**Background**
Farm contractors treat small, wet and steep fields where tractors cannot go. They need a battery crop drone that travels by pick-up, spreads granules, and sprays when a liquid tank replaces the granule load. We build farm machines in metal and plastics. Our moulding shop has no carbon-filled nylon, and its solid sections sink above 7 mm. We have no hand lay-up labour.

**Goals**
- Carry 25 kg of granules of 0.5 to 5 mm in 35 L, empty them within 2 minutes, and cover a swath of at least 4 m.
- Spray 3 L/min in fine drops.
- Draw 5.6 kW at full load, and work for 0.12 h on a charge while the load runs out.
- Show the remaining load in flight.
- Sense obstacles and ground height, and give the pilot a view ahead and down.

**Constraints**
- 20,000 a year, at a build cost below 4,500 dollars without the battery.
- 32 kg with the battery, unladen.
- At most 4 m across in any direction when ready to fly.
- Stowed by one person without tools within 1.2 x 0.85 m; rotor blades may overhang.
- Whatever opens for transport must stay shut if one fastening slips, and must prevent take-off while open.
- The existing pack is 52.2 V, 13 Ah and 6 kg. It drops in from above onto blade contacts. It measures 250 x 112 mm up to a shoulder 98.5 mm above its foot, and 260 x 116 mm above that.
- The existing spray tank brings its own pumps. It needs battery voltage at 2.5 A and CAN on a four-pole M12 socket, and feeds 10 x 7 mm hoses.
- Rain, spray and fertiliser dust, in air up to 45 °C.

The designer's answer:

**What 25 kg asks of each rotor**

The brief's masses add up to 57 kg at take-off. My parts and wiring come to an estimated 37.7 kg, so I size for 63 kg. Each rotor then lifts 63 x 9.81 / 4 = 154 N in hover. For climbing and gusts I allow twice that, about 300 N. At the arm's joint, 660 mm inboard, this makes 198 N m, or about 175 N m after the arm's own weight.

**Four large rotors inside 4 m**

With 70 mm between tips, six rotors in a 4 m circle could each have a radius of 0.64 m, 7.7 m² in all. Four could have 0.81 m and 8.2 m². Six therefore gain no area and add two motors, controllers and joints. I choose four of 1,372 mm. They span 3.56 m diagonally, and their 6° outward cant leaves about 70 mm between left and right tips.

Ideal hover power is 154^1.5 / √(2 x 1.2 x 1.48) = 1.0 kW per rotor, or about 1.45 kW at a figure of merit of 0.7. At an estimated 1,570 rpm that is 8.8 N m. The bought outrunner gives 9 N m continuously and 18 N m at peak. It drives directly, because gearboxes would add wear in fertiliser dust. Two 6002 bearings carry its 15 mm shaft; 300 N of thrust compares with about 700 N allowed along the axis.

**Blades without carbon or lay-up**

Carbon blades need lay-up labour, which neither the shop nor the cost aim allows. The blades are moulded in PA6-GF30. A blade of about 269 g with its centre at 284 mm pulls 0.269 x 0.284 x 296² = 6.7 kN at 2,820 rpm, the motor's free speed on a charged pack. An all-nylon eye 13 mm thick would sink, so each root is moulded over a forged 7075-T6 insert. Its tang is weakest at the innermost holes, where about 77 mm² is left: 87 MPa. Nylon fills the tang's seven holes, with 369 mm² in shear: 18 MPa. One insert serves both hands of blade.

Each blade swings on a bushing between a forged clamp and a strap, so it can be laid aside for transport.

**Arms that pass each other**

Detachable arms would break power, signal and hose connections on every trip. Folding arms keep them joined. Front and rear arms fold into the same strip beside the frame and would collide if they stayed level. The hinge axes therefore lean 8°: front arms rise as they fold and rear arms sink. Stowed size without blades is about 1.06 x 0.72 m. Clips of hard TPU, 60 Shore D, hold the folded tubes.

The arms are bought carbon tubes, 50 x 46.5 mm. Aluminium of the same section would add about 150 g to each. The arms' sockets, levers and motor mounts are die-cast A380, machined only at seats, faces and holes.

**Keeping an arm open in flight**

A lever draws the joint shut through a link that passes 3.5 mm over centre. Disc springs keep 950 N in the link, 74 mm from the pivot: 70 N m of closing moment. Peak rotor torque and the cant's side force need less than 40 N m about that axis. The thrust's upward bending goes through the pivot and the stop faces. If the lever slips, a nylon hook still holds its lip. Four magnetic switches in series block arming while any lever is open.

**Frame and legs**

A carbon-plate frame would need much cutting and bonding. Extruded 6061-T6 beams, 20 x 50 mm, need little more than sawing, drilling and tapping, which serves the cost aim. Hinge roots, milled from 6061-T6 forgings, wrap the corners. Two 8 mm pins in each wing carry the arm's moment in shear, and M5 screws clamp the joint. Two bent hoops of 25.4 x 1.5 mm aluminium tube form the legs.

**Weighing and throwing granules**

A level sensor would misread a sloping heap. The blow-moulded HDPE hopper stands on three 30 kg load cells, and a set screw or heel limits the cells' travel in a hard landing.

Below it a 300 mm disc turns at 1,300 rpm, with a rim speed of 20 m/s. Emptying 25 kg in 2 minutes needs 0.21 kg/s x 136 rad/s x 0.15² = 0.64 N m. The motor gives 0.5 N m, about 1.4 N m at the disc after a 3:1 belt and losses. A direct motor would occupy the centre, where the spindle also drives a stirrer at 52 rpm through a 25:1 gearbox. The stirrer's brass pin shears at 6 N m, before the gearbox's 8 N m.

A servo turns the gate with up to 3.5 N m, or 70 N at 50 mm radius to cut a trapped granule.

**Spray heads that stay aboard**

Spinning discs make fine drops without small nozzles to clog. They hang below the rear rotors. At 1.5 L/min each needs 0.025 kg/s x 1,257 rad/s x 0.036² = 0.04 N m, against 0.06 N m from its motor. The feed parts are PP-GF30. The tank's M12 socket has CAN and a 3 A fuse.

**Sensors, power and dust**

A scanning radar and stereo camera watch for obstacles, a downward radar measures height, and the pilot's camera tilts from ahead to straight down. The scan motor gives 0.03 N m; spinning up the 110 g antenna in one second needs about 0.006. The 45 g camera is within 5 mm of balance on its axis, so tilting it needs about 0.002 N m of the 0.03 available.

The pack slides between two rails with 0.3 mm at each end. Charged, it reaches 58.8 V, so its converters are 100 V types. A rear board feeds the rear arms, and cables along the side beams' inner faces feed a front board. Braided loops cross the hinges. Five boards in the nose and tail are potted in drained ASA trays; each speed controller is gasketed under its arm.

**Building and servicing it**

The frame comes first, then legs, completed arms, trays, rails, spray heads, covers, hopper, rotors and battery. When a motor shaft is pressed in, a tube backs the bearing's inner ring, so the force bypasses the balls. In service, four thumb screws free the spreader and two more free the hopper. The battery lifts out by its handle.

**Check against the brief**

- Load: the hopper holds 35 L, with about 19 L above its ledge and 17 L below. Lifting 25 kg is to be tested: the motors have only 2% of continuous torque in hand in hover, and hinges and blades are unproven.
- Emptying and swath: torque suffices; flow and the 4 m swath are to be tested.
- Spraying: torque suffices; flow and drop size are to be tested.
- Power: missed. The rotors take 4 x 1.45 / 0.88, about 6.6 kW, and the spreader and electronics an estimated 0.17 kW. At 57 kg the rotors would take 6.6 x (57 / 63)^1.5 = 5.7 kW, so besides losing mass the drone needs rotors of 0.73 m radius on arms about 65 mm longer: 5.7 x 0.686 / 0.73 + 0.17 = 5.5 kW. That leaves under 2% on estimated efficiencies, and air at 45 °C, of 1.11 kg/m³, turns it into a miss: 5.36 x √(1.2 / 1.11) + 0.17 = 5.7 kW. The drone must lose at least 1 kg beyond the budget below, or its rotors gain 3% in efficiency, and such a rotor's draw must be measured on a stand before tooling.
- Duration: to be tested. An average near 5 kW would use 0.60 of the pack's 0.68 kWh.
- Unladen mass: missed, at an estimated 37.7 kg. The solid joints and motors cost more than the tubes save. A weight budget must find 6.0 kg, 0.3 of it for the longer arms and blades, plus whatever the second catches named below will weigh. It must start with hinge roots, castings and covers, because even at 57 kg the larger rotors need 8.8 x 57 / 63 x 0.73 / 0.686 = 8.5 of the motors' 9 N m; failing that, would the buyer take a heavier drone or a smaller load?
- Span: met, 3.56 m, or 3.78 m with the larger rotors.
- Stowing: size met, at 1.06 x 0.72 m, or 1.12 m long with the longer arms; no tool is needed, but one person's effort at the levers and the clips' hold are to be tested. The folded spray heads clear level ground by about 32 mm. Arms 65 mm longer would lower them by 16 mm, which leaves about 16 mm; with stalks 25 mm longer they would then strike the ground.
- Secure joints: missed. The hook backs a slipped lever and the switches block arming, but nothing backs the link: if one of its M4 threads slips, the arm can fold. A second catch between socket and root must be added. Nor is a blade left aside sensed, so the flight controller must check for vibration at idle and block take-off until both blades have swung out. At full thrust I estimate 155 MPa in the hinge root. Die-cast A380 yields at 160 MPa, so the root is forged in 6061-T6, with 240 / 155 = 1.5 against yield but more machining. An M4 screw with a washer shuts the pivot and leaves 2 mm of wall round its thread, where an M6 would leave only 1 mm. The die-cast sockets' tongues carry the same moment, and their stress must still be worked out. Proof-load and fatigue tests must come before flight.
- Blades: a spin at 3,000 rpm, only 6% above the charged free speed, proves too little alone. Propeller roots are proved at twice their pull, so a pull test must load these to 2 x 6.7 x (0.73 / 0.686)² = 15 kN, and the blades must be fatigue-tested before flight.
- Remaining load and sensing: equipment fitted; accuracy to be tested.
- Battery and tank interfaces: wiring and hose size met; whether 0.3 mm at each end covers the tolerances of frame, rails and pack is to be worked out, and the blade contacts' heating at about 130 A is to be tested.
- Environment: to be tested. Water could creep along the controller case's screws, so silicone sealant fills their holes. The lamp LEDs run within 20 °C of their limit at 45 °C.
- Volume: dies, moulds and extrusions suit 20,000 a year; machine time for 80,000 milled roots must still be planned.
- Cost: not costed. Extruded beams, moulded blades and the shared insert serve it; four forged and milled roots per drone work against it. A priced parts list must show under 4,500 dollars before tooling.

The model that follows doesn't yet have the lower mass, the second catches, the larger rotors with their longer arms, or the draft and milling stock of the roots' forgings. The roots' cable ways also need rounder corners: at 3 mm radius and up to about 65 mm deep, they ask for too slender a cutter. The larger rotors must wait for the lighter drone: at 63 kg they would ask 8.8 x 0.73 / 0.686 = 9.4 N m of motors that give 9. The model can't be released for flight before the joints and blades have passed their tests, nor for tooling before mass, cost, rotor size and forgings are settled.

design.py (build123d, millimetres) builds the pieces and their assembly, and ends with product, the parts list, where each made piece names the folder of its shop programs. Its other words: bodies: what moves as one, the first standing still; joins: how the copies of a body hold; joints: a tree, each at 0 in the pose drawn; stops: copies that meet at the end of a range; loops: pins that close a linkage; couples: gears, screws, belts and cables; order: each copy with the way it comes from, and how far; show: about six seconds of the product at work; bends: pressed aside as the other moves; limbs: a latch, tab or flap that bends as part of its piece; carries: the load of its use; yearly: how many are made in a year; spec: the ratings, loads, sizes and flows of such a product; drives: what moves each axis; tools: tool points with their payload; balances: it walks, flies, swims or balances; harnesses: wires and cables with their ends, holds and runs, cut to length. Part 1 of 5:

FILE: design.py
"""Crop quadcopter with four folding arms, a 35 L granule hopper with disc spreader, and two atomizers. The nose points to -y."""

import math
from collections import defaultdict, namedtuple
from contextlib import contextmanager

from build123d import *


CUT, KEEP = Mode.SUBTRACT, Mode.INTERSECT
UP, DOWN, SIDES = (0, 0, 1), (0, 0, -1), (1, -1)
PITCH = {3: 0.5, 4: 0.7, 5: 0.8, 6: 1, 8: 1.25, 10: 1.5, 12: 1}
PILOT = 2.4  # core hole of a 2.9 screw for plastics
Bore = namedtuple("Bore", "at along d depth kind", defaults=["drill"])  # kind: drill, ream, tap (through) or blind (tapped)


def polar(r, angle):
    return r * math.cos(math.radians(angle)), r * math.sin(math.radians(angle))


def circle_of(r, count, first=0):
    return [polar(r, first + k * 360 / count) for k in range(count)]


def tan(angle):
    return math.tan(math.radians(angle))


def box(x0, x1, y0, y1):
    return [(x0, y0), (x1, y0), (x1, y1), (x0, y1)]


def rect(length, width, x=0, y=0):
    return box(x - length / 2, x + length / 2, y - width / 2, y + width / 2)


def both(half):
    """A whole outline from its +x half."""
    return [*half, *((-p[0], *p[1:]) for p in reversed(half))]


# Arms. An arm's frame has its origin under the rotor and x outward along the tube.
MOTOR_X, MOTOR_Y, ARM_Z = 707, 830, 480
ARM_ANGLE = 47  # from the x axis
ARM_LENGTH = 660  # hinge stop face to rotor axis
ARM_ROLL, MOTOR_LEAN = 4.5, 4  # together they cant each rotor 6 degrees outward
TUBE_D, TUBE_BORE, GLUE_BORE = 50, 46.5, 50.2
SOCKET_SEAT, MOUNT_SEAT = 8, -155  # where the tube ends in the socket and in the mount
TUBE_LENGTH = ARM_LENGTH - SOCKET_SEAT + MOUNT_SEAT
SOCKET_BOLT_X, MOUNT_RIVET_X = 42, -172

# Folding hinges. A hinge's frame has its origin on the stop face, z along the pivot and y toward it.
HINGE_LEAN, FOLD = 8, 140  # front arms rise as they fold, rear arms sink
PIVOT, ANCHOR, FULCRUM, KNEE = (-45, 34), (-28, -40), (9, -43), (77, -38.5)  # the link lies 3.5 past centre
FORK_IN, FORK_OUT, FORK_FLOOR, SPACER_T = 24, 31, -58, 0.9
TONGUE = 23  # half height
EAR, CHEEK_IN, CHEEK_OUT = 13, 13.4, 17.4
LINK_HEX, LINK_GAP, LINK_SPRING_H, ANCHOR_FLAT, FLAT_W = 6.35, 0.3, 4, 4, 14.3  # disc springs keep about 950 N in the link
LIP_END, LIP_TOP, HOOK_X, HOOK_ROOT, HOOK_PEG_X, HOOK_RIVET_X, HOOK_SWING = 106, 34, 104, 128, 131.5, 143, 9  # the lever's lip and the safety hook over it
PIVOT_BORE, KNEE_BORE, ANCHOR_BORE, PIN_PLAY = 8, 9.5, 11, 0.04
PIVOT_D, KNEE_D, ANCHOR_D = (bore - PIN_PLAY for bore in (PIVOT_BORE, KNEE_BORE, ANCHOR_BORE))  # hardened and ground
LINK_SPAN = math.dist(ANCHOR, KNEE)
HINGE = Pos(MOTOR_X, -MOTOR_Y, ARM_Z) * Rot(0, 0, -ARM_ANGLE) * Pos(-ARM_LENGTH, 0, 0) * Rot(0, HINGE_LEAN, 0)  # front right
IN_HINGE = HINGE.inverse()
SLEEVE = Rot(0, 90 - HINGE_LEAN, 0)  # z along the tube, in the hinge's frame

# Frame
FRAME_X, FRAME_Y = 190, 300  # outer faces
BEAM_W, BEAM_H, BEAM_WEB, BEAM_INNER_WEB, BEAM_FLANGE = 20, 50, 3.5, 2, 4
SIDE_LENGTH, CROSS_LENGTH = 496, 300
BEAM_X, BEAM_Y = FRAME_X - BEAM_W / 2, FRAME_Y - BEAM_W / 2
BEAM_TOP, BEAM_BOTTOM = ARM_Z + BEAM_H / 2, ARM_Z - BEAM_H / 2
WING_T, WING_END_Y, WING_END_X, CORNER_R = 8, 158, 60, 3
SIDE_BRACE = [(-250, 0), (-185, 0), (-242, 22), (-250, 22)]  # y and height over the wing
CROSS_BRACE = [(FRAME_X, 0), (120, 0), (178, 15), (FRAME_X, 15)]  # x and height over the wing
ROOT_NOTCH_TOP, BRACE_NOTCH = 530, [(187, -250), (187, -221), (FRAME_X + WING_T, -199), (220, -199), (220, -250)]  # in the nose shell
WING_Y, WING_X, WING_Z = (238, 190), (140, 92), (14, -3)
DOWEL_D, DOWEL_Y, DOWEL_X, DOWEL_Z = 8, (226, 168), (128, 70), 7  # two pins in each wing carry the arm's moment in shear
COVER_SCREW_X = 82
CELL_HOLES, CELL_REACH, CELL_H, CELL_Y = (-5, 5), 92, 15, -75
CELL_EAR, CELL_TRAVEL, FOOT_T = 27, 0.6, 1.9  # a cell meets its overload stop after this travel
STOP_SCREW_X, STOP_SCREW_Z = 13, 16
RAIL_HOLES, GUIDE_HOLES, GUIDE_T = (-25, 25), (31.5, 41.5), 4
SADDLE_Y, SADDLE_X = (-150, -20, 150), 161.5

# Landing gear
LEG_D, LEG_WALL, LEG_BEND = 25.4, 1.5, 65
LEG_X, LEG_Y, SKID_X, SKID_Y = 169, 267, 227, 352
LEG_SEAT, LEG_SOCKET, LEG_BOLT = 40, 100, 78  # down the leg from the frame
GUSSET_HOLES = [(BEAM_X, -222), (BEAM_X, -198), (130, -BEAM_Y), (108, -BEAM_Y)]
GUSSET_DEPTH, GUSSET_RIBS = 22, [((171.8, -246), (171.8, -194)), ((184, -256), (187.6, -194)), ((166, -290), (104, -297.4)), ((156, -280), (108, -280)), ((156, -268), (126, -270))]
HOOP_DROP = math.hypot(SKID_X - LEG_X, BEAM_BOTTOM - LEG_D / 2)
HOOP_LEAN = math.degrees(math.asin((SKID_X - LEG_X) / HOOP_DROP))
LEG_RAKE = math.degrees(math.atan((SKID_Y - LEG_Y) / HOOP_DROP))
HOOP = Pos(LEG_X, 0, BEAM_BOTTOM) * Rot(0, -HOOP_LEAN, 0)
LEG = HOOP * Pos(0, -LEG_Y, 0) * Rot(-LEG_RAKE, 0, 0)  # front right, z up the leg
BAR_D, BAR_WALL, BAR_DOWN, BAR_SEAT, BAR_BOLT = 15.875, 1.2, 190, 17.5, 30  # rear crossbar
REAR_LEG = Plane(HOOP * Pos(0, LEG_Y, 0) * Rot(LEG_RAKE, 0, 0) * Pos(0, 0, -BAR_DOWN))
TEE = Plane(REAR_LEG.origin, x_dir=Vector(-1, 0, 0) + REAR_LEG.z_dir * REAR_LEG.z_dir.X, z_dir=REAR_LEG.z_dir).location  # right, x toward the bar
TEE_BAR = Rot(0, 90 + math.degrees(math.asin(REAR_LEG.z_dir.X)), 0)
BAR_LENGTH = 2 * (TEE.position.X - BAR_SEAT)

# Clips for the folded arms
CLIP_Y, CLIP_W, CLIP_HOLES = 60, 24, (-6.5, 6.5)
FOLDED = Plane(HINGE * Pos(*PIVOT) * Rot(0, 0, FOLD) * Pos(*PIVOT).inverse() * SLEEVE)
CLIP_OUT, _, CLIP_UP = FOLDED.origin + FOLDED.z_dir * ((CLIP_Y - FOLDED.origin.Y) / FOLDED.z_dir.Y) - Vector(BEAM_X, 0, BEAM_TOP)

# Rotor motors: heights above the tube's axis
PLATFORM_Z, HEAD_R, HEAD_FOOT = 24, 44, -26
STATOR_D, STATOR_H, STATOR_Z, STATOR_BORE, SLOTS, POLES = 100, 33, 34, 44, 36, 42
CAN_D, CAN_BORE, CAN_Z, CAN_TOP = 114, 108, 33, 71
SHAFT_D, BEARING_D, BEARING_W, BEARING_Z = 15, 32, 9, (31, 57)  # 6002
HUB_TOP, BELL_TOP, COVER_TOP, CLAMP_Z = 68, 76, 82, 84
COVER_D = 136
MOTOR_BOLTS, CAP_SCREWS, COVER_SCREWS = circle_of(31, 4, 45), circle_of(19.5, 3), circle_of(38, 3, 90)
CLAMP_SCREWS = [(x, y) for x in (-14, 14) for y in (-9, 9)]
STALK_SCREWS = [polar(40, a) for a in (-108, -18, 18, 108)]
LEAD_X, LEAD_Z, LEAD_PITCH = -31, 30, 8  # the stator's three bullet sockets, reached from below
GUARD_HALF, GUARD_FOOT, GUARD_TOP, GUARD_SCREW_X = 65, -38, 36, -22
GUARD_GAP, GUARD_WELL, GUARD_LUG_X, GUARD_LUG_T = 3, 2.5, 69, 3.4  # a third screw under the guard's nose keeps it from tipping
GUARD_SEAT_Y = GUARD_HALF + GUARD_FOOT * tan(1) - GUARD_WELL
GUARD_SEATS = [Pos(GUARD_SCREW_X, s * GUARD_SEAT_Y, 0) * Rot(-s * 89, 0, 0) for s in SIDES]

# Rotors
ROTOR_R, BLADE_PIVOT, BLADE_SWING = 686, 43, 117
CLAMP_T, STRAP_T, WASHER_T, ROOT_T, BOLT_D = 12, 5, 1, 13, 10
EYE_D, BUSHING_D, BLADE_PLAY, SPRING_RECESS = 36, 14, 0.15, 0.5  # the blade swings on a bushing, against which its bolt is tightened
BUSHING_H = ROOT_T + 2 * WASHER_T + BLADE_PLAY + SPRING_RECESS
BLADE_Z = CLAMP_Z + CLAMP_T + WASHER_T + ROOT_T / 2
STRAP_Z = BLADE_Z + ROOT_T / 2 + WASHER_T + BLADE_PLAY
INSERT_D, INSERT_BORE, INSERT_PIN_X = 29, BUSHING_D + 0.1, 10.5  # a forged eye with a tang is moulded into each blade's root
TANG = [(0, 23), (60, 30), (73, 16)]  # distance from the pivot and width
TANG_T, TANG_TIP_T, TANG_CORNER_R, TANG_EDGE_R, TANG_ROOT_R, KEY_WEB = 8, 2.2, 8, 1, 2, 2
TANG_KEYS = [*((x, s * 6.5, 6) for x in (30, 39) for s in SIDES), *((48, k * 8.5, 5.5) for k in (-1, 0, 1))]  # place and diameter of the holes that the nylon fills
# distance from the pivot, chord, leading edge, pitch, thickness, and how far the shank is still oval
SHANK = [(4, 34, 17, 0, 11.6, 1), (28, 37, 18, 0.5, 11.4, 1), (52, 45, 20, 1.5, 9, 0.8), (77, 58, 22.8, 6.5, 6.6, 0.65), (102, 72, 26, 14.5, 6.6, 0.3), (127, 80.5, 28.7, 19.3, 6.8, 0.05)]
BLADE = [(152, 84, 30, 19.5, 6.8), (220, 82, 29, 18, 6.8), (300, 74, 26, 15.5, 6.7), (390, 65, 22, 13, 6.2),
         (480, 56, 19, 11.5, 5.3), (555, 49, 16, 10.5, 4.3), (608, 43, 12, 9.5, 3.3), (ROTOR_R - BLADE_PIVOT, 34, 5, 9, 2.4)]
# places along the chord, the share of the thickness at each for shank and blade, and the half height of the edges
STATIONS = (0, 0.03, 0.12, 0.33, 0.6, 0.82, 1)
SHANK_FORM, BLADE_FORM, BLADE_LAND = (0, 0.6, 0.94, 1, 1, 0.9, 0), (0, 0.52, 0.9, 1, 0.6, 0.24, 0), 0.45

# Speed controllers, under the motor mounts
ESC_X, ESC_L, ESC_W, ESC_TOP, ESC_RIM = -143, 144, 76, -28, -53
ESC_SCREWS = [(ESC_X + x, y) for x in (-65, 65) for y in (-26, 26)]
ESC_WINDOW = (-153, -82, 16)  # from, to, half width
ESC_BOARD_Z, ESC_PAD_X = ESC_RIM + 3, 29
SINK_T, SINK_END_T, ESC_BOSS, ESC_COLLAR = 2.4, 3.8, 9, 6.4
GASKET_W, GASKET_T, GASKET_SEAT, SEAL_T = 2.8, 1.5, 1.1, 4.5
SEAL_HOLES = {"motor": 11, "power": 9, "bus": 2.6}

# Boards: length, width, screw holes
BOARD_T, AVIONICS_COVER, VENT_AT = 1.6, (124, 54), (-17, 0)
SOCKET_EARS, SOCKET_OFFSET = [(x, y) for x in (-42, 42) for y in (-10, 10)], -18
BOARDS = {
    "controller": (120, 68, [(x, y) for x in (-55, 55) for y in (-29, 29)]),
    "front": (200, 66, [(x, y) for x in (-94, 0, 94) for y in (-28, 28)]),
    "rear": (200, 66, [*((x, y) for x in (-94, 94) for y in (-28, 28)), (-42, 28), (42, 28), *((x, y + SOCKET_OFFSET) for x, y in SOCKET_EARS)]),
    "avionics": (150, 100, [(x, y) for x in (-69, 69) for y in (-22, 22)]),
    "payload": (140, 100, [(x, y) for x in (-64, 64) for y in (-44, 44)]),
    "radio": (70, 100, [(x, y) for x in (-29, 29) for y in (-44, 44)]),
    "lamp": (58, 20, [(0, 0)]),
}
BOARD_AT = {"front": (0, -238), "avionics": (0, -368), "rear": (0, 238), "payload": (-42, 362), "radio": (76, 362)}
POWER, CAN, PHASES, BRIDGE = ["GND", "VBAT"], ["GND", "CANH", "CANL"], ["U", "V", "W"], ["EXCITE", "CELL_P", "CELL_N", "GND"]
NODE = ["+12V", *CAN]
AVIONICS_LINK = [*NODE, "LATCHED", "WEIGH_CLK", "WEIGH_DATA", "FLIGHT_12V", "RADAR_12V"]
PIN_HOLES = {"pads": 3.6, "blades": 2.2}
BLADE_PINS, PAD_PITCH = [(s * (10 + 5 * k), row) for s in SIDES for k in range(4) for row in (-2.5, 2.5)], 12
DATA_PINS = [(-2.5, 0), (2.5, 0)]
PLUGS = {  # kind, x, y and nets; a board's sockets are numbered in this order
    "controller": {"power": ("pads", 1, 0, POWER), "motor": ("pads", 51, 0, PHASES), "bus": ("GH", -7, 11, CAN)},
    "front": {
        "right trunk": ("XT90", 80, 12, POWER), "left trunk": ("XT90", -80, 12, POWER), "right arm": ("XT90", 45, -11, POWER), "left arm": ("XT90", -45, -11, POWER),
        "right bus": ("GH", 58, -11, CAN), "left bus": ("GH", -58, -11, CAN), "trunk bus": ("GH", 65, 12, [*CAN, "LATCH_REAR"]),
        "right latch": ("GH", 84, -18, ["LATCH_REAR", "LATCH_FRONT"]), "left latch": ("GH", -84, -18, ["LATCH_FRONT", "LATCHED"]),
        "front cell": ("PH", -18, 22, BRIDGE), "right cell": ("PH", 50, 22, BRIDGE), "left cell": ("PH", -50, 22, BRIDGE), "avionics": ("XH", 20, -24, AVIONICS_LINK),
        "video": ("GH", -62, -26, ["VIDEO_12V", *CAN])},
    "rear": {
        "battery": ("blades", 0, SOCKET_OFFSET, [*POWER, "CANH", "CANL"]), "right trunk": ("XT90", 80, -12, POWER), "left trunk": ("XT90", -80, -12, POWER), "right arm": ("XT90", 45, 11, POWER), "left arm": ("XT90", -45, 11, POWER),
        "right bus": ("GH", 58, 11, CAN), "left bus": ("GH", -58, 11, CAN), "trunk bus": ("GH", 65, -12, [*CAN, "LATCH_REAR"]),
        "right latch": ("GH", 84, 18, ["LATCH_REAR", "LATCH_LEFT"]), "left latch": ("GH", -84, 18, ["LATCH_LEFT", "GND"]),
        "payload": ("XT30", -4, 24, ["GND", "VPAY"]), "payload bus": ("GH", 10, 24, CAN), "radio": ("XH", 26, 24, NODE), "tank": ("XH", -24, 25, ["GND", "VTANK", "CANH", "CANL"])},
    "avionics": {
        "link": ("XH", 20, 40, AVIONICS_LINK), "radar": ("XH", -24, -40, ["RADAR_12V", *CAN]), "stereo": ("GH", 24, -40, ["+5V", "GND", "STEREO_TX", "STEREO_RX"]),
        "camera": ("GH", 0, -40, ["+12V", "GND", "CAMERA_TX", "CAMERA_RX", "TILT"]), "right lamp": ("GH", 56, -40, ["+12V", "LAMPS"]), "left lamp": ("GH", -56, -40, ["+12V", "LAMPS"])},
    "payload": {
        "power": ("XT30", 38, -41, POWER), "bus": ("GH", 52, -41, CAN), "spreader": ("VH", 18, -28, ["DISC_U", "DISC_V", "DISC_W"]), "gate": ("PH", 4, -38, ["GND", "+7V4", "GATE"]),
        "right atomizer": ("XH", 58, -24, ["RIGHT_U", "RIGHT_V", "RIGHT_W"]), "left atomizer": ("XH", -56, -24, ["LEFT_U", "LEFT_V", "LEFT_W"])},
    "radio": {
        "link": ("XH", -12, -41, NODE), "altimeter": ("GH", -16, 42, NODE), "right satellite": ("U.FL", 28, -12, ["SKY_R", "GND"]), "left satellite": ("U.FL", -28, -12, ["SKY_L", "GND"]),
        "right radio": ("U.FL", 28, 28, ["AIR_R", "GND"]), "left radio": ("U.FL", -28, 28, ["AIR_L", "GND"])},
    "lamp": {"power": ("GH", 9, 0, ["+12V", "LAMPS"])},
}
TRAY_FLOOR, BOARD_Z, SEAM_Z, SHELL_TOP, SHELL_WALL = 412, 421, 497, 541, 2.2
TRAY_START, TRAY_END, TRAY_STEP = 190, 480, 323
DAM_GAP, DAM_WALL, POTTING_TOP = 2.5, 1.5, BOARD_Z + BOARD_T + 2.5  # each board is potted inside a dam; only its sockets and tall parts stand out
DRAINS = [(s * x, y) for s in SIDES for x, y in ((122, 240), (122, 295), (92, 428))]
APRON_HALF, APRON_SCREW_X, APRON_SCREW_Z, APRON_TOP = 118, 96, 444, 41  # the bays' walls toward hopper and battery
VIDEO_AT, VIDEO_SCREWS, VIDEO_H, TANK_SOCKET_AT = (-105, -372), [(0, -28), (0, 28)], 16, (-50, 291)
TRAY_WELLS, WELL_TOP = [(s * 116, 440) for s in SIDES], 512
SOCKET_Y, SOCKET_H, SOCKET_SHOULDER, SOCKET_EAR_T = BOARD_AT["rear"][1] + SOCKET_OFFSET, 34, 25, 5  # battery socket
SOCKET_FLANGE, SOCKET_BODY, SOCKET_NECK, SOCKET_TONGUE, SOCKET_FOAM = rect(92, 28), (68, 22), (58, 12), (56, 10), 4
RECESS_Z = BOARD_Z + BOARD_T + SOCKET_SHOULDER + 0.7 * SOCKET_FOAM

# Nose: half plan at the seam, and how far each side has drawn in at the shoulder and at the brow
NOSE = [(82, -556), (158, -527), (167, -430), (200, -320), (203, -170), (178, -128), (104, -218)]
NOSE_R = [40, 16, 60, 40, 8, 4, 30]
NOSE_SHOULDER, NOSE_BROW = 513, 536
NOSE_IN = {NOSE_SHOULDER: [4, 4, 1.5, 1.5, 1.5, 0.8, 0.5, 0.5], 518: [5.25, 5.25, 2.7, 3.8, 4, 2.2, 0.65, 0.65], 523: [6.5, 6.5, 4.5, 8, 9, 5, 0.8, 0.8], NOSE_BROW: [9.75, 9.75, 10, 22, 27, 15, 1.2, 1.2]}
LAMP_L, LAMP_W, LAMP_EYES, LAMP_DEPTH = 66, 27, (-17, 17), 12
FACET_ANGLE = math.degrees(math.atan2(NOSE[1][1] - NOSE[0][1], NOSE[1][0] - NOSE[0][0]))
FACET_LEAN = math.degrees(math.atan2(NOSE_IN[NOSE_SHOULDER][1], NOSE_SHOULDER - SEAM_Z))
LAMPS = [Pos(s * NOSE[0][0], NOSE[0][1], SEAM_Z) * Rot(0, 0, s * FACET_ANGLE) * Rot(90 - FACET_LEAN, 0, 0) * Pos(s * 35, 19.5, 0) for s in SIDES]
RADAR_Y, PLINTH_TOP, RADOME_Z, RADOME_TOP, RADAR_R = -402, 570, 594, 724, 60
RADAR_SCREWS, SCAN_SCREWS = circle_of(48, 4, 45), [(0, -11), (0, 11)]
RADOME_SEATS = [Rot(0, 0, a) * Pos(RADAR_R - 0.2, 0, 6) * Rot(0, 88.2, 0) for a in (30, 150)]
SCAN_H, CARRIER_T, ARRAY_SCREWS = 20, 3, [(-27, 0), (27, 0)]
STEREO_X, STEREO_Y, STEREO_Z, STEREO_SCREW_X = 66, -474, 554, 45
CAMERA_Y, CAMERA_Z, VISOR_Z = -499, 374, 400
VISOR_SCREWS, YOKE_SCREWS = [(s * 45, -455) for s in SIDES], [(s * 24, CAMERA_Y) for s in SIDES]
FASCIA_SCREWS = [(s * 98, 462) for s in SIDES]  # x, z
GNSS_AT, WHIP_AT, ALTIMETER_Y = [(s * 95, 385) for s in SIDES], [(s * 78, 445) for s in SIDES], 445

# Hopper, about its outlet's axis: height, side corner, rear corner, front corner, corner radius
HOPPER_Y, HOPPER_WALL, HOPPER_EDGE, NECK_R, NECK_Z = -85, 2.4, 4, 70, 140
HOPPER_SEAT, LID_Z, LID_TOP, LID_WALL = BEAM_TOP + CELL_H + FOOT_T, 723, 742, 2.4
FUNNEL = [(178, 90, (51, 79), (51, -79), 55), (215, 98, (62, 85), (55, -82), 50), (330, 146, (134, 124), (92, -96), 35), (HOPPER_SEAT, 149, (142, 126), (98, -99), 30)]
BIN = [(HOPPER_SEAT, 197, (190, 136), (99, -121), 24), (562, 208, (198, 138), (107, -124), 24), (584, 208.5, (198.5, 138), (107.5, -124.5), 24),
       (590, 211, (201, 139), (110, -127), 24), (704, 211, (201, 139), (110, -127), 24), (720, 196, (182, 127), (108, -125), 24), (LID_TOP - LID_WALL - 0.1, 195.5, (181.5, 126.5), (107.5, -124.5), 24)]
FOOT_BOLTS, TOE_BOLTS = [(-15, -19), (-15, 19)], [(-42, 2.5), (42, 2.5)]  # from the middle of a load cell's pad
FEET = [Pos(s * BEAM_X, CELL_Y + CELL_REACH - HOPPER_Y, BEAM_TOP + CELL_H) * Rot(0, 0, 90 - 90 * s) for s in SIDES]
TOE = Pos(0, CELL_REACH - BEAM_Y - HOPPER_Y, BEAM_TOP + CELL_H)
LID_HINGE_X, LID_PIN_Y, LID_PIN_Z = 105, 141, 724
LEAF_SCREWS = [(x, 692) for x in (-11, 11)]  # x, z
CATCH_Z, CATCH_SCREW_Z, CATCH_SCREW_X, CATCH_T, CATCH_LIFT = 709, 731, 24, 1.4, 9

# Spreader
SPREADER_R, SPREADER_Z, FLOOR_Z, DECK_Z, DECK_TOP, COLLAR_TOP = 90, 92, 104, 135, 138, 168
SKIRT_R, SKIRT_Z, SKIRT_RIBS = 179, 66, 36
DISC_R, DISC_Z, DISC_HUB_TOP = 150, 42, 63
GEARBOX_R, GEARBOX_Z, GEARBOX_TOP, GEARBOX_RATIO, GEARBOX_SCREWS = 21, 143, 186, 25, circle_of(17.5, 4, 45)
STIRRER_FOOT, STIRRER_RIM, STIRRER_PIN_Z, STIRRER_SHAFT_TOP = 151, 178, 197, 204
DRIVE_X, BELT_Z, BELT_W, SMALL_PULLEY, LARGE_PULLEY = 114, 117, 9, 18.3, 56.5  # HTD 3M, 20 and 60 teeth
DRIVE_SCREWS = [(DRIVE_X + x, y) for x, y in circle_of(17, 4, 45)]
GATE_MODULE, GATE_TEETH, PINION_TEETH, GATE_SWING, GATE_Z, GATE_T = 1.5, 96, 26, 58, 131.5, 3.2
SERVO_Y, SERVO_Z = GATE_MODULE * (GATE_TEETH + PINION_TEETH) / 2, 148.5
SERVO_SCREWS = [(x, SERVO_Y + y) for x in (-34.85, 14.65) for y in (-5, 5)]  # standard servo ears
DECK_SCREWS = [*circle_of(82, 4, 45), (DRIVE_X + 30.5, 0), (-26, 113)]
SKIRT_SCREWS = circle_of(80, 4, 20)
COLLAR_T, COLLAR_BOSS, COLLAR_SCREW_Z, COLLAR_ANGLES = 3.3, 9, 160, (30, 150, 210, 330)
COLLAR_SEATS = [Rot(0, 0, a) * Pos(NECK_R + COLLAR_BOSS, 0, COLLAR_SCREW_Z) * Rot(0, 89.4, 0) for a in COLLAR_ANGLES]
SQUARE_NUT, NUT_WALL = (8, 2.7), 2.7
CHUTE_IN, CHUTE_OUT, CHUTE_ANGLE = 36, 63, 58

# Atomizers: heights in the arm's frame
STALK_END, ATOMIZER_FOOT, ATOMIZER_R, NIPPLE_X, NIPPLE_H = -220, -267, 27, 35, 22
ATOMIZER_MOTOR_SCREWS, SPLASH_SCREWS = circle_of(8, 2, 90), circle_of(33, 3, 60)
STALK_BOLT_Z = -203
ATOMIZER_SOCKET = (-8.5, 0)  # M8, on the motor's back

# Battery
BATTERY_Y, BATTERY_W, BATTERY_D, BATTERY_Z, BATTERY_TOP = 123, 250, 112, 410, 622
RAIL_END, RAIL_FOOT, RAIL_TOP = BATTERY_W / 2 + 0.3, 440, BEAM_TOP + 3.5
CATCH_FOOT, CATCH_ROOT = RAIL_FOOT - 18, RAIL_FOOT + 55
BARB, PLUG_FLOAT = 3.5, 2.2  # the pack's catches under the rails; the room round the socket's tongue, which is more than the rails' play


# Features that many pieces share

def moved_in(points, by):
    """The outline with its sides moved inward; side k ends at corner k."""
    count = len(points)
    by = by if isinstance(by, list) else [by] * count
    corners = [Vector(p[0], p[1]) for p in points]
    hand = math.copysign(1, sum(corners[k - 1].cross(corners[k]).Z for k in range(count)))
    normals = [Vector(0, 0, hand).cross(corners[k] - corners[k - 1]).normalized() for k in range(count)]
    moved = []
    for k, corner in enumerate(corners):
        a, b, da, db = normals[k], normals[(k + 1) % count], by[k], by[(k + 1) % count]
        turn = a.cross(b).Z
        moved.append((corner.X + (da * b.Y - db * a.Y) / turn, corner.Y + (db * a.X - da * b.X) / turn, turn * hand > 0))
    return moved


def outline(points, r=0, z=0, inset=0, on=Location()):
    """A sketch through corners (x, y) or (x, y, radius), drawn in by inset."""
    moved, path, edges = moved_in(points, inset), [], []
    corners = [Vector(x, y, z) for x, y, _ in moved]
    for k, corner in enumerate(corners):
        radius = points[k][2] if len(points[k]) > 2 else r
        if not radius:
            path.append([corner])
            continue
        radius = max(radius - (inset if moved[k][2] else -inset), 0.3)
        a, b = (corners[k - 1] - corner).normalized(), (corners[(k + 1) % len(corners)] - corner).normalized()
        half = math.radians(a.get_angle(b)) / 2
        path.append([corner + a * (radius / math.tan(half)), corner + (a + b).normalized() * (radius / math.sin(half) - radius), corner + b * (radius / math.tan(half))])
    for k, corner in enumerate(path):
        edges.append(Edge.make_line(path[k - 1][-1], corner[0]))
        if len(corner) > 1:
            edges.append(Edge.make_three_point_arc(*corner))
    return on * Face(Wire(edges))


def pad(points, z0, z1, r=0, draft=0, inset=0, on=Location(), mode=Mode.ADD):
    """An extrusion from z0 to z1 that narrows by its draft."""
    sketch = outline(points, r, z0, inset, on)
    if draft:
        return loft([sketch, outline(points, r, z1, inset + abs(z1 - z0) * tan(draft), on)], ruled=True, mode=mode)
    return extrude(sketch, abs(z1 - z0), dir=Plane(on).z_dir * (z1 - z0), mode=mode)


def spun(profile, on=Location(), mode=Mode.ADD):
    """A revolve of corners (radius, height) about z."""
    return revolve(outline(profile, on=on * Rot(90, 0, 0)), Axis(on.position, Plane(on).z_dir), mode=mode)


def posts(spots, d, z0, z1, draft=0, on=Location(), mode=Mode.ADD):
    """Round bosses or holes from z0 to z1 that narrow by their draft."""
    height = abs(z1 - z0)
    bases = [Plane((x, y, z0), z_dir=(0, 0, z1 - z0)) for x, y in spots]
    add([on * (Solid.make_cone(d / 2, d / 2 - height * tan(draft), height, p) if draft else Solid.make_cylinder(d / 2, height, p)) for p in bases], mode=mode)


def post(d, z0, z1, draft=0, on=Location(), mode=Mode.ADD):
    posts([(0, 0)], d, z0, z1, draft, on, mode)


def pilots(spots, z0, z1, on=Location()):
    """Cored holes for screws that form their own thread."""
    posts(spots, PILOT + 0.1, z0, z1, 0.55, on, CUT)


def gate_land(r, z0, z1, width, turn=0):
    """A flat on a round casting, where its gate is trimmed"""
    pad(box(r - 1.6, r + 0.1, -width / 2, width / 2), z0, z1, draft=0.6, on=Rot(0, 0, turn))


def around(feature, count, first=0, mode=Mode.ADD):
    add([Rot(0, 0, first + k * 360 / count) * feature for k in range(count)], mode=mode)


def tap_drill_depth(hole):
    return hole.depth + 2 * PITCH[hole.d]


def drilled(holes):
    """Machined holes; a blind thread ends in its tap drill's point."""
    tools = []
    for hole in holes:
        r, profile = hole.d / 2, [(0, hole.depth)]
        if hole.kind == "blind":
            core, deep = r - PITCH[hole.d] / 2, tap_drill_depth(hole)
            profile = [(core, hole.depth), (core, deep), (0, deep + 0.6 * core)]
        face = outline([(0, -1), (r, -1), (r, hole.depth), *profile], on=Plane(hole.at, z_dir=hole.along).location * Rot(90, 0, 0))
        tools.append(Solid.revolve(face, 360, Axis(hole.at, hole.along)))
    add(tools, mode=CUT)


def spot(frame, x=0, y=0, z=0):
    return tuple((frame * Pos(x, y, z)).position)


def heading(frame, x=0, y=0, z=0):
    return tuple((frame * Pos(x, y, z)).position - frame.position)


def into(seat, d, depth, kind="drill"):
    """The hole under a screw's seat."""
    return Bore(spot(seat), heading(seat, z=-1), d, depth, kind)


ALONG_X = Plane.YZ.location  # sketches in y, z
ALONG_Y = Plane.XZ.location  # sketches in x, z; heights run toward -y


# Frame

def wing_screw_holes(places):
    """Through the outer web for the screw, through the inner one for its head."""
    return [hole for y, z in places for hole in (Bore((BEAM_W / 2, y, z), (-1, 0, 0), 5.3, 5), Bore((-BEAM_W / 2, y, z), (1, 0, 0), 10, 5))]


def dowel_holes(places):
    return [Bore((BEAM_W / 2, y, z), (-1, 0, 0), DOWEL_D, 5) for y, z in places]


def flange_taps(places, side):
    return [Bore((0, y, side * BEAM_H / 2), (0, 0, -side), 4, BEAM_FLANGE + 1, "tap") for y in places]


SIDE_BEAM_HOLES = [
    *wing_screw_holes([(s * y, -s * z) for s in SIDES for y in WING_Y for z in WING_Z]),
    *dowel_holes([(s * y, -s * DOWEL_Z) for s in SIDES for y in DOWEL_Y]),
    *flange_taps([*(CELL_Y + y for y in CELL_HOLES), *(CLIP_Y + y for y in CLIP_HOLES), *(BATTERY_Y + y for y in RAIL_HOLES), *GUIDE_HOLES], 1),
    *flange_taps([*(y - CLIP_Y for y in CLIP_HOLES), *(s * y for s in SIDES for _, y in GUSSET_HOLES[:2])], -1),
    *(Bore((-BEAM_W / 2, y, -15), (1, 0, 0), PILOT, 5) for y in SADDLE_Y),
]
CROSSBEAM_HOLES = [
    *wing_screw_holes([(s * x, z) for s in SIDES for x in WING_X for z in WING_Z]),
    *dowel_holes([(s * x, DOWEL_Z) for s in SIDES for x in DOWEL_X]),
    *(Bore((BEAM_W / 2, s * STOP_SCREW_X, STOP_SCREW_Z), (-1, 0, 0), 4.5, BEAM_W + 1) for s in SIDES),
    *flange_taps([s * COVER_SCREW_X for s in SIDES], 1),
    *flange_taps([s * COVER_SCREW_X for s in SIDES], -1),
    *(hole for side in SIDES for hole in flange_taps([s * x for s in SIDES for x, _ in GUSSET_HOLES[2:]], side)),  # the rear beam lies upside down
    *(Bore((x, 0, BEAM_H / 2), DOWN, 4, BEAM_FLANGE + 1, "tap") for x in CELL_HOLES),
]


BEAM_HOLLOW = box(BEAM_INNER_WEB - BEAM_W / 2, BEAM_W / 2 - BEAM_WEB, BEAM_FLANGE - BEAM_H / 2, BEAM_H / 2 - BEAM_FLANGE)


def beam_section():
    return outline(rect(BEAM_W, BEAM_H), 1) - outline(BEAM_HOLLOW, 1)


def beam(length, holes, hand=1):
    with BuildPart() as part:
        extrude(ALONG_Y * beam_section(), length / 2, both=True)
        drilled(holes)
        if hand < 0:
            mirror(about=Plane.YZ, mode=Mode.REPLACE)
    return part.part


def make_side_beam_right():
    return beam(SIDE_LENGTH, SIDE_BEAM_HOLES)


def make_side_beam_left():
    return beam(SIDE_LENGTH, SIDE_BEAM_HOLES, -1)


def make_crossbeam():
    return beam(CROSS_LENGTH, CROSSBEAM_HOLES)


def make_cable_saddle():
    """A clip inside a side beam; the trunk's wires are pressed in through its mouth one by one"""
    with BuildPart() as saddle:
        pad([(0, -20), (0, 8, 5), (-16.5, 8, 7.5), (-16.5, -8, 7.5), (-2.5, -8, 1), (-2.5, -20)], -5, 5, draft=0.5, inset=0.02)
        post(11, 5, -5, 0.5, on=Pos(SADDLE_X - BEAM_X + BEAM_W / 2, 0), mode=CUT)
        pad(both([(2.6, 0), (2.6, 5.8), (4.4, 9)]), 5, -5, draft=0.5, on=Pos(SADDLE_X - BEAM_X + BEAM_W / 2, 0), mode=CUT)
        post(3.3, 1, -4, on=Pos(0, -15, 0) * ALONG_X, mode=CUT)
    return saddle.part


CELL_STOP = Pos(0, BEAM_W - FRAME_Y, BEAM_TOP) * Rot(-1, 0, 0)  # its drafted back lies on the crossbeam
STOP_TIP = Pos(0, CELL_REACH - BEAM_Y, BEAM_TOP)
CELL_STOP_SEATS = [Pos(s * STOP_SCREW_X, -FRAME_Y, ARM_Z + STOP_SCREW_Z) * ALONG_Y for s in SIDES]
CELL_STOP_HOLES = [into(CELL_STOP.inverse() * STOP_TIP * Pos(0, 0, -1), 5, 7, "tap"), *(into(CELL_STOP.inverse() * seat * Pos(0, 0, -BEAM_W), 4, 7, "tap") for seat in CELL_STOP_SEATS)]


def make_cell_stop(machined=True):
    """A bracket whose set screw catches the front load cell in a hard landing"""
    with BuildPart() as stop:
        pad(both([(18, 0, 1), (18, 6, 1), (8, 6, 1.5), (8, CELL_REACH - 4, 3)]), 0, -42, draft=1)
        pad(box(-5.4, 5.4, 4, CELL_REACH + 5), -42, -4.5, 1.5, 1.2, mode=CUT)
        pad([(9, -43), (52, -17, 20), (CELL_REACH, -8), (CELL_REACH, -43)], -10, 10, on=ALONG_X, mode=CUT)
        if machined:
            drilled(CELL_STOP_HOLES)
    return stop.part


CLIP_BORES = [Bore((0, 4.5, z), (0, -1, 0), 4.5, 6) for z in CLIP_HOLES]


def make_arm_clip(machined=True):
    """A C that takes a folded arm's tube, on a ribbed stay: x outward from the beam's middle, y up from its flange."""
    ring = Pos(CLIP_OUT, CLIP_UP)
    stay = [(8, 0.3), (30, 0.3), (CLIP_OUT - 16, CLIP_UP - 27), (CLIP_OUT - 25, CLIP_UP + 19)]
    with BuildPart() as clip:
        pad(box(-10, 14, 0, 4.5), 0, CLIP_W / 2, 1, 0.5)
        pad(stay, 0, CLIP_W / 2, 1, 1)
        pad(stay, CLIP_W / 2, 1.5, 5, 1, inset=3.5, mode=CUT)
        post(66, 0, CLIP_W / 2, 1, on=ring)
        pad(box(-4, 18, -32.5, 32.5), 0, CLIP_W / 2, 2, 1, on=ring)
        post(50.6, 0, CLIP_W / 2, -15, on=ring, mode=CUT)  # flared, as the tube lies aslant
        pad([(0, -22), (13, -22), (40, -36), (40, 36), (13, 22), (0, 22)], 0, CLIP_W / 2, draft=-15, on=ring, mode=CUT)
        mirror(about=Plane.XY)
        if machined:
            drilled(CLIP_BORES)
    return clip.part


def rail_channel(half=BATTERY_D / 2 + 0.3):
    return pad(box(RAIL_END - 40, RAIL_END, -half, half), RAIL_FOOT, RAIL_TOP, 2, -0.7, mode=Mode.PRIVATE)


def make_battery_rail():
    """A channel for one end of the battery, hung from the side beam"""
    end, half, face = RAIL_END, BATTERY_D / 2 + 4.6, FRAME_X - BEAM_W
    with BuildPart() as ribs:
        for y in (-32, -12, 12, 32):  # they bear on the beam's inner face
            pad(box(end + 1, BEAM_X, y - 1.5, y + 1.5), BEAM_TOP + 1, RAIL_FOOT + 4, draft=0.6)
        pad([(end, RAIL_FOOT + 4), (end + 5, RAIL_FOOT + 4), (end + 13, BEAM_TOP - 17), (face - 0.15, BEAM_TOP - 14), (face, RAIL_TOP), (end, RAIL_TOP)], -40, 40, on=ALONG_Y, mode=KEEP)
    with BuildPart() as rail:
        pad(box(end - 22, end + 4.3, -half, half), RAIL_TOP, RAIL_FOOT, 4, 0.7)
        pad(box(end, FRAME_X - 2, -38, 38), RAIL_TOP, BEAM_TOP, 4, 1)
        add(ribs.part)
        add(rail_channel(), mode=CUT)
        posts([(BEAM_X, y) for y in RAIL_HOLES], 4.5, BEAM_TOP, RAIL_TOP, -1, mode=CUT)
    return rail.part


# Folding hinges

DOWEL_SEATS = [*(Pos(FRAME_X + WING_T, -y, ARM_Z + DOWEL_Z) * ALONG_X for y in DOWEL_Y), *(Pos(x, -FRAME_Y - WING_T, ARM_Z + DOWEL_Z) * ALONG_Y for x in DOWEL_X)]
ROOT_HOLES = [
    *(Bore((*p, FORK_OUT), DOWN, d, 2 * FORK_OUT + 1, "ream") for p, d in ((PIVOT, PIVOT_BORE), (ANCHOR, ANCHOR_BORE))),
    *(into(IN_HINGE * Pos(FRAME_X, -y, ARM_Z + z) * Rot(0, -90, 0), 5, WING_T + 1, "tap") for y in WING_Y for z in WING_Z),
    *(into(IN_HINGE * Pos(x, -FRAME_Y, ARM_Z + z) * Rot(-90, 0, 0), 5, WING_T + 1, "tap") for x in WING_X for z in WING_Z),
    *(into(IN_HINGE * seat, DOWEL_D, WING_T + 1) for seat in DOWEL_SEATS),
]


def fork_core():
    """The gap between the fork's plates and the cable way behind it, as rough-milled."""
    with BuildPart() as core:
        pad(rect(130, 2 * FORK_IN - 2.6), FORK_FLOOR, 3, draft=-1, on=ALONG_X)
        loft([outline(rect(50, 45.3, 0.5), 3, FORK_FLOOR, on=ALONG_X), outline(rect(45, 43.4, 0.5), 3, -135, on=ALONG_X)], ruled=True)  # the walls thicken toward the wings
    return core.part


def hinge_root(hand, machined):
    """A fork for the arm, with two wings that wrap the frame's corner; a flange ties each wing to the fork's lower plate, and a brace to its upper one."""
    plan = [(2, -20, 5), (2, 20, 5), (-38, 47, 12), (-57, 47, 10), (-57, 30, 3), (-150, 30), (-150, -29), (-50, -29, 8), (-40, -52, 10), (-19, -52, 10)]
    x, y = FRAME_X + WING_T, -FRAME_Y - WING_T
    with BuildPart() as root:
        pad(plan, -FORK_OUT, FORK_OUT, draft=1.5)
        pad([(-62, 29), (-146, 56.5), (-150, 30), (-150, -60), (-132, -85.5), (-96.5, -67, 40), (-60, -28)], -FORK_OUT, 6 - FORK_OUT, draft=3)
        pad(box(WING_END_X, x, y, -WING_END_Y), BEAM_BOTTOM, BEAM_TOP, on=IN_HINGE)
        pad(SIDE_BRACE, FRAME_X, x, on=IN_HINGE * Pos(0, 0, BEAM_TOP) * ALONG_X)
        pad(CROSS_BRACE, FRAME_Y, -y, on=IN_HINGE * Pos(0, 0, BEAM_TOP) * ALONG_Y)
        pad([(0, -FRAME_Y), (FRAME_X, -FRAME_Y, CORNER_R), (FRAME_X, 0), (0, 0)], BEAM_BOTTOM - 30, BEAM_TOP + 40, on=IN_HINGE, mode=CUT)
        split(bisect_by=Plane.XY.offset(-FORK_OUT))
        if machined:
            add(fork_core(), mode=CUT)
            for s in SIDES:  # lightening pockets, with a rib between them
                pad([(-8, 2), (-8, 14), (-27, 26), (-34, 20), (-54, 20), (-60, 25), (-104, 25), (-68, 2)], s * FORK_OUT, s * (FORK_OUT - 3.5), 2.5, 5, mode=CUT)
                pad([(-8, -2), (-8, -17), (-15, -27), (-36, -27), (-42, -24), (-54, -24), (-60, -2)], s * FORK_OUT, s * (FORK_OUT - 3.5), 2.5, 5, mode=CUT)
            pad(rect(130, 2 * FORK_IN), FORK_FLOOR, 1, on=ALONG_X, mode=CUT)
            split(bisect_by=Plane.YZ, keep=Keep.BOTTOM)
            drilled(ROOT_HOLES)
        if hand < 0:
            mirror(about=Plane.XY, mode=Mode.REPLACE)
    return root.part


def make_hinge_root_right(machined=True):
    return hinge_root(1, machined)


def make_hinge_root_left(machined=True):
    return hinge_root(-1, machined)


SOCKET_R, SOCKET_LENGTH, THREAD_RELIEF = 28, 64, 2
SOCKET_HOLES = [
    Bore((*PIVOT, TONGUE), DOWN, PIVOT_BORE, 2 * TONGUE + 1, "ream"),
    *(Bore((*FULCRUM, s * EAR), (0, 0, -s), 5.2, THREAD_RELIEF) for s in SIDES),  # clears the run-out of the screws' threads
    Bore((*FULCRUM, EAR - THREAD_RELIEF), DOWN, 5, 2 * (EAR - THREAD_RELIEF), "tap"),
    *(into(SLEEVE * Pos(s * SOCKET_R, 0, SOCKET_BOLT_X) * Rot(0, s * 90, 0), 4.1, 6) for s in SIDES),
]

def socket_core():
    with BuildPart() as core:
        spun([(0, -7), (21, -7), (21.4, SOCKET_SEAT), (24.15, SOCKET_SEAT), (24.8, SOCKET_LENGTH), (0, SOCKET_LENGTH)], on=SLEEVE)
    return core.part


def tongue_slab():
    """The tongue's width as cast."""
    return pad(rect(200, 2 * TONGUE + 2.2), 0, -46, draft=1, on=ALONG_Y, mode=Mode.PRIVATE)


def arm_socket(hand, machined):
    """The tube's sleeve, with a tongue to the pivot, two stop pads and an ear for the latch."""
    x, y = PIVOT
    with BuildPart() as tongue:
        pad([(-0.9, 19), (-0.5, 0), (8.2, 0), (7.5, 32.5, 2), (-6, 32.5, 10), (x + 2, y + 10.5, 9), (x - 9.6, y + 7, 8), (x - 10, y - 1), (x - 9, y - 10, 8), (x + 10, y - 8, 4), (x + 14, y - 2, 3), (-5, 20, 6)], -FORK_OUT, FORK_OUT)
        add(tongue_slab(), mode=KEEP)
    with BuildPart() as pockets:
        for s in SIDES:
            pad(box(x - 6, 3.5, s * 2.6, s * 16), -20, -50, 2, -2, on=ALONG_Y)
        pad([(8, 60), (8, 24.5), (-4, 24.5, 6), (x + 14, y + 2.5, 5), (x + 7, y - 5.5, 3), (x - 12, y - 5.5), (x - 12, 60)], -FORK_OUT, FORK_OUT, mode=KEEP)
    with BuildPart() as ear:
        pad([(2.5, -22), (3, FULCRUM[1] - 7.5, 7), (17, FULCRUM[1] - 7.5, 7), (27, -22)], -FORK_OUT, FORK_OUT)
        pad(rect(200, 2 * EAR + 0.4), 22, 52, draft=0.6, on=ALONG_Y, mode=KEEP)
    with BuildPart() as socket:
        post(2 * SOCKET_R, -6, SOCKET_LENGTH, on=SLEEVE)
        pad([(2, 0), (2.7, 35), (90, 35), (90, -35), (2.7, -35)], -50, 50, mode=KEEP)
        for s in SIDES:
            for reach in (-13, 13):
                pad(box(-0.7, 9, s * (TONGUE + 0.2), s * FORK_OUT), 0, reach, draft=1.5, on=ALONG_Y)
        pad([(0, -30.2), (20, -30), (20, -40), (-20, -40), (-20, -30)], -10, 10, on=Rot(0, -HINGE_LEAN, 0) * ALONG_X, mode=CUT)  # where the gate is trimmed
        add([tongue.part, ear.part])
        add([socket_core(), pockets.part], mode=CUT)
        pad(box(-10, 30, -5.2, 5.2), SOCKET_R + 0.2, 60, draft=-1.5, on=ALONG_Y, mode=CUT)  # for the latch link
        if machined:
            for s in SIDES:
                pad(box(-60, 0, -20, 50), s * TONGUE, s * (FORK_OUT + 1), mode=CUT)
            post(GLUE_BORE, SOCKET_SEAT, SOCKET_LENGTH, on=SLEEVE, mode=CUT)
            drilled(SOCKET_HOLES)
        if hand < 0:
            mirror(about=Plane.XY, mode=Mode.REPLACE)
    return socket.part


def make_arm_socket_right(machined=True):
    return arm_socket(1, machined)


def make_arm_socket_left(machined=True):
    return arm_socket(-1, machined)


LEVER_HOLES = [Bore((*FULCRUM, CHEEK_OUT), DOWN, 7, 2 * CHEEK_OUT + 1, "ream"), Bore((*KNEE, CHEEK_OUT), DOWN, KNEE_BORE, 2 * CHEEK_OUT + 1, "ream")]
LEVER_BACK = 30.5
MAGNET_X, MAGNET_D, MAGNET_T = 88, 6, 3  # over the latch sensor, which lies inside the tube
MAGNET_Z = MAGNET_X * tan(HINGE_LEAN)  # the tube leans out of the lever's plane; there is a pocket for either hand
SENSOR_SEAT = Pos(math.hypot(MAGNET_X, MAGNET_Z) - SOCKET_SEAT, -TUBE_D / 2, 0) * ALONG_Y  # on the tube


def make_latch_lever(machined=True):
    """A channel that lies along the tube; the link lies in it."""
    pockets = [(MAGNET_X, s * MAGNET_Z) for s in SIDES]
    with BuildPart() as lever:
        pad([(1.5, -LEVER_BACK), (1.5, FULCRUM[1] - 7.5, 7), (84, -45.5, 12), (100, -37, 3), (101, -LEVER_BACK)], -20, 20)
        pad(box(-5, 100.8, -CHEEK_OUT, CHEEK_OUT), LEVER_BACK, 52, 6, 1, on=ALONG_Y, mode=KEEP)
        pad(box(-9, 96.5, -CHEEK_IN, CHEEK_IN), LEVER_BACK + 2.5, 52, 3, -1.5, on=ALONG_Y, mode=CUT)
        pad(box(-9, 34, -CHEEK_IN, CHEEK_IN), LEVER_BACK + 2.5, LEVER_BACK, 3, 1.5, on=ALONG_Y, mode=CUT)
        pad(box(52, 60, -12, 12), LEVER_BACK, SOCKET_R, 2, 5, on=ALONG_Y)  # stops on the sleeve
        pad(box(97, LIP_END, -14, 14), LEVER_BACK, LIP_TOP, 1, 2, on=ALONG_Y)  # for the safety hook
        posts(pockets, MAGNET_D + 3.6, LEVER_BACK, SOCKET_R, 5, on=ALONG_Y)
        posts(pockets, MAGNET_D + 0.4, SOCKET_R, SOCKET_R + MAGNET_T, 2, on=ALONG_Y, mode=CUT)
        if machined:
            drilled(LEVER_HOLES)
    return lever.part


HOOK_UNDER = LIP_TOP + 0.3
HOOK_LEAF = [(HOOK_X, -3.2), (HOOK_X + 5, -3.2), (HOOK_X + 7, -1.3), (HOOK_ROOT + 2, -1.3), (HOOK_ROOT + 2, 1.3), (HOOK_X + 7, 1.3), (HOOK_X + 5, 3.2), (HOOK_X, 3.2)]


def make_safety_hook():
    """A leaf on the tube that snaps over the shut lever's lip; a thumb pushes it aside. x runs along the tube from the stop face."""
    top = HOOK_UNDER + 9
    with BuildPart() as hook:
        pad(HOOK_LEAF, HOOK_UNDER, top, draft=1, on=ALONG_Y)
        pad([(-y, z) for z, y in both([(3.7, HOOK_UNDER), (0.4, top)])], HOOK_X, HOOK_RIVET_X, on=ALONG_X, mode=KEEP)  # lead-in
        pad(box(HOOK_ROOT, HOOK_ROOT + 7, -2.3, 2.3), SOCKET_R - 1, top, 0.8, 1, on=ALONG_Y)
        pad(box(HOOK_ROOT - 0.1, HOOK_RIVET_X + 6, -9, 9), TUBE_BORE / 2, SOCKET_R, 3, 1, on=ALONG_Y)
        post(TUBE_D, HOOK_X, HOOK_RIVET_X + 10, on=ALONG_X, mode=CUT)
        posts([(HOOK_PEG_X, 0)], 4, TUBE_D / 2 + 0.5, TUBE_BORE / 2, 1, on=ALONG_Y)
        posts([(HOOK_RIVET_X, 0)], 4.2, SOCKET_R, TUBE_BORE / 2, 0.6, on=ALONG_Y, mode=CUT)
    return hook.part


def hexagon(across):
    return circle_of(across / math.sqrt(3), 6)


LINK_LENGTH, LINK_STUD = 91, 12.5  # the stud sets the latch's preload, and a thin nut locks it
LINK_HOLES = [Bore((0, 0, 0), UP, 4, 8, "blind")]


def make_latch_link():
    with BuildPart() as link:
        pad(hexagon(LINK_HEX), 0, LINK_LENGTH)
        post(4, LINK_LENGTH, LINK_LENGTH + LINK_STUD)
        drilled(LINK_HOLES)
    return link.part


KNEE_PIN_HOLES = [Bore((KNEE_D / 2, 0, 0), (-1, 0, 0), 4, KNEE_D + 1, "tap")]
KNEE_PIN_PROFILE = [(r, s * z) for s in (-1, 1) for r, z in [(0, CHEEK_OUT), (KNEE_D / 2 - 0.5, CHEEK_OUT), (KNEE_D / 2, CHEEK_OUT - 0.5)][::-s]]


def make_knee_pin():
    with BuildPart() as pin:
        spun(KNEE_PIN_PROFILE)
        drilled(KNEE_PIN_HOLES)
    return pin.part


PIVOT_LENGTH = 2 * FORK_OUT + 0.1
PIVOT_HOLES = [Bore((0, 0, -PIVOT_LENGTH), UP, 4, 11, "blind")]
PIVOT_WASHER = (4.3, 12, 1)  # bore, outside, height; wider than the fork's bore, which the screw's head is not
ANCHOR_PIN_HOLES = [Bore((0, 0, -PIVOT_LENGTH), UP, 8, 14, "blind"), Bore((ANCHOR_D / 2, 0, -FORK_OUT), (-1, 0, 0), 4.1, ANCHOR_D + 1)]


def sleeve_nut_profile(d):
    r = d / 2
    return [(0, -PIVOT_LENGTH), (r - 0.3, -PIVOT_LENGTH), (r, 0.5 - PIVOT_LENGTH), (r, 0), (r + 3, 0), (r + 3, 3), (r + 2, 4), (0, 4)]


def sleeve_nut(d, holes):
    """A headed pin through the fork, shut from below by a screw."""
    with BuildPart() as pin:
        spun(sleeve_nut_profile(d))
        pad(hexagon(5), 4, 1, mode=CUT)
        drilled(holes)
    return pin.part


def make_hinge_pivot():
    return sleeve_nut(PIVOT_D, PIVOT_HOLES)


def make_anchor_pin():
    with BuildPart() as pin:
        add(sleeve_nut(ANCHOR_D, ANCHOR_PIN_HOLES))
        pad(rect(20, FLAT_W, 0, -FORK_OUT), -ANCHOR_FLAT, -ANCHOR_D, on=ALONG_X, mode=CUT)  # seat of the disc springs
    return pin.part


def shoulder_bolt(head, high, shoulder, grip, thread, length, key):
    with BuildPart() as bolt:
        spun([(0, high), (head / 2 - 1.5, high), (head / 2, high - 1.5), (head / 2, 0), (shoulder / 2, 0), (shoulder / 2, -grip), (thread / 2, -grip), (thread / 2, -length), (0, -length)])
        pad(hexagon(key), high, 0.8, mode=CUT)
    return bolt.part


LEVER_SCREW = (10, 3, 6.94, CHEEK_OUT - EAR + 0.1, 5, 12, 3)
BLADE_BOLT = (18, 4, BOLT_D - 0.06, STRAP_T + ROOT_T + 2 * WASHER_T + 2.5, 8, STRAP_T + ROOT_T + 2 * WASHER_T + CLAMP_T, 5)


def make_lever_screw():
    return shoulder_bolt(*LEVER_SCREW)


def make_blade_bolt():
    return shoulder_bolt(*BLADE_BOLT)


def make_ring(bore, outside, height):
    with BuildPart() as ring:
        spun(box(bore / 2, outside / 2, 0, height))
    return ring.part


def make_hinge_spacer():
    return make_ring(PIVOT_BORE + 0.15, 18, SPACER_T)


def make_blade_washer():
    return make_ring(BUSHING_D + 0.2, 29, WASHER_T)


def make_blade_bushing():
    return make_ring(BOLT_D + 0.1, BUSHING_D, BUSHING_H)


MOUNT_RIVETS = [Pos(MOUNT_RIVET_X, 0, 0) * Rot(s * 90, 0, 0) for s in SIDES]


def make_arm_tube(roll):
    """The mount's rivet holes are drilled at the arm's roll to the socket's, and so set the rotor's cant."""
    with BuildPart() as tube:
        spun(box(TUBE_BORE / 2, TUBE_D / 2, 0, TUBE_LENGTH), on=ALONG_X)
        posts([(SOCKET_BOLT_X - SOCKET_SEAT, 0)], 4.1, -30, 30, mode=CUT)
        post(4.1, -30, 30, on=Pos(TUBE_LENGTH - MOUNT_SEAT, 0, 0) * Rot(roll, 0, 0) * MOUNT_RIVETS[0], mode=CUT)
        posts([(x - SOCKET_SEAT, 0) for x in (HOOK_PEG_X, HOOK_RIVET_X)], 4.1, 20, 30, on=ALONG_Y, mode=CUT)
        post(3.4, 0, -3, on=SENSOR_SEAT, mode=CUT)
    return tube.part


BUSH_BORE, BUSH_HOSE_Z = 10, 14


def make_cable_bush():
    """A rubber spider in the tube. The plugs are drawn through its window, then the cable is pulled up into the collar; the hose slides in a slot"""
    with BuildPart() as bush:
        spun([(BUSH_BORE / 2, 0), (TUBE_BORE / 2 - 1, 0), (TUBE_BORE / 2 + 0.3, 1), (TUBE_BORE / 2 + 0.3, 12), (TUBE_BORE / 2 - 2.5, 12), (TUBE_BORE / 2 - 3, 3), (BUSH_BORE / 2 + 2.4, 3), (BUSH_BORE / 2 + 2, 12), (BUSH_BORE / 2, 12)])
        pad(rect(17, 11, 0, BUSH_HOSE_Z), 0, 12, 5.4, mode=CUT)
        pad(both([(10.5, -17.4, 3), (17, -9, 3), (13, -5.6, 2), (3, -5.6), (3, 0)]), 0, 12, mode=CUT)
    return bush.part


# Landing gear

def leg_frames():
    return [Pos(0, s * LEG_Y, 0) * Rot(s * LEG_RAKE, 0, 0) for s in (-1, 1)]


HOOP_HOLES = [into(leg * Pos(LEG_D / 2, 0, -LEG_BOLT) * Rot(0, 90, 0), 4.2, LEG_D + 1) for leg in leg_frames()]
HOOP_HOLES.append(into(HOOP.inverse() * TEE * ALONG_Y * Pos(0, 0, LEG_D / 2), 4.2, LEG_D + 1))


def landing_hoop(hand):
    front, rear = (leg * Pos(0, 0, -LEG_SEAT) for leg in leg_frames())
    with BuildPart() as hoop:
        with BuildLine():
            FilletPolyline(front.position, (0, -SKID_Y, -HOOP_DROP), (0, SKID_Y, -HOOP_DROP), rear.position, radius=LEG_BEND)
        with BuildSketch(Plane(front)):
            Circle(LEG_D / 2)
            Circle(LEG_D / 2 - LEG_WALL, mode=Mode.SUBTRACT)
        sweep()
        drilled(HOOP_HOLES)
        if hand < 0:
            mirror(about=Plane.YZ, mode=Mode.REPLACE)
    return hoop.part


def make_landing_hoop_right():
    return landing_hoop(1)


def make_landing_hoop_left():
    return landing_hoop(-1)


TEE_R, TEE_BAR_R = 16, BAR_D / 2
TEE_SEATS = [ALONG_Y * Pos(0, 0, TEE_R), TEE_BAR * Pos(0, 0, BAR_BOLT) * ALONG_Y * Pos(0, 0, TEE_BAR_R)]
TEE_HOLES = [into(seat, 4.2, 2 * r + 1) for seat, r in zip(TEE_SEATS, (TEE_R, TEE_BAR_R))]
BAR_HOLES = [Bore((0, BAR_D / 2, z), (0, -1, 0), 4.2, BAR_D + 1) for z in (BAR_BOLT - BAR_SEAT, BAR_LENGTH - BAR_BOLT + BAR_SEAT)]


def make_leg_tee(machined=True):
    """A collar on the leg, with a fluted spigot inside the crossbar."""
    with BuildPart() as tee:
        post(2 * TEE_R, -15, 15)
        post(BAR_D - 2 * BAR_WALL - 0.2, 0, 44, on=TEE_BAR)
        post(LEG_D + 0.1, -15, 15, -0.55, mode=CUT)
        for s in SIDES:
            pad(box(-3.2, 3.2, BAR_SEAT - 0.4, 41), s * 1.8, s * 8, 1, -1, on=TEE_BAR * ALONG_Y, mode=CUT)
        if machined:
            drilled(TEE_HOLES)
    return tee.part


def make_leg_crossbar():
    with BuildPart() as bar:
        spun(box(BAR_D / 2 - BAR_WALL, BAR_D / 2, 0, BAR_LENGTH))
        drilled(BAR_HOLES)
    return bar.part


LEG_SOCKET_HALF = 17 - LEG_BOLT * tan(0.6)
LEG_SOCKET_HOLES = [*(into(LEG.inverse() * Pos(*p, BEAM_BOTTOM), 4.5, 5) for p in GUSSET_HOLES), Bore((LEG_SOCKET_HALF, 0, -LEG_BOLT), (-1, 0, 0), 4.2, 34)]
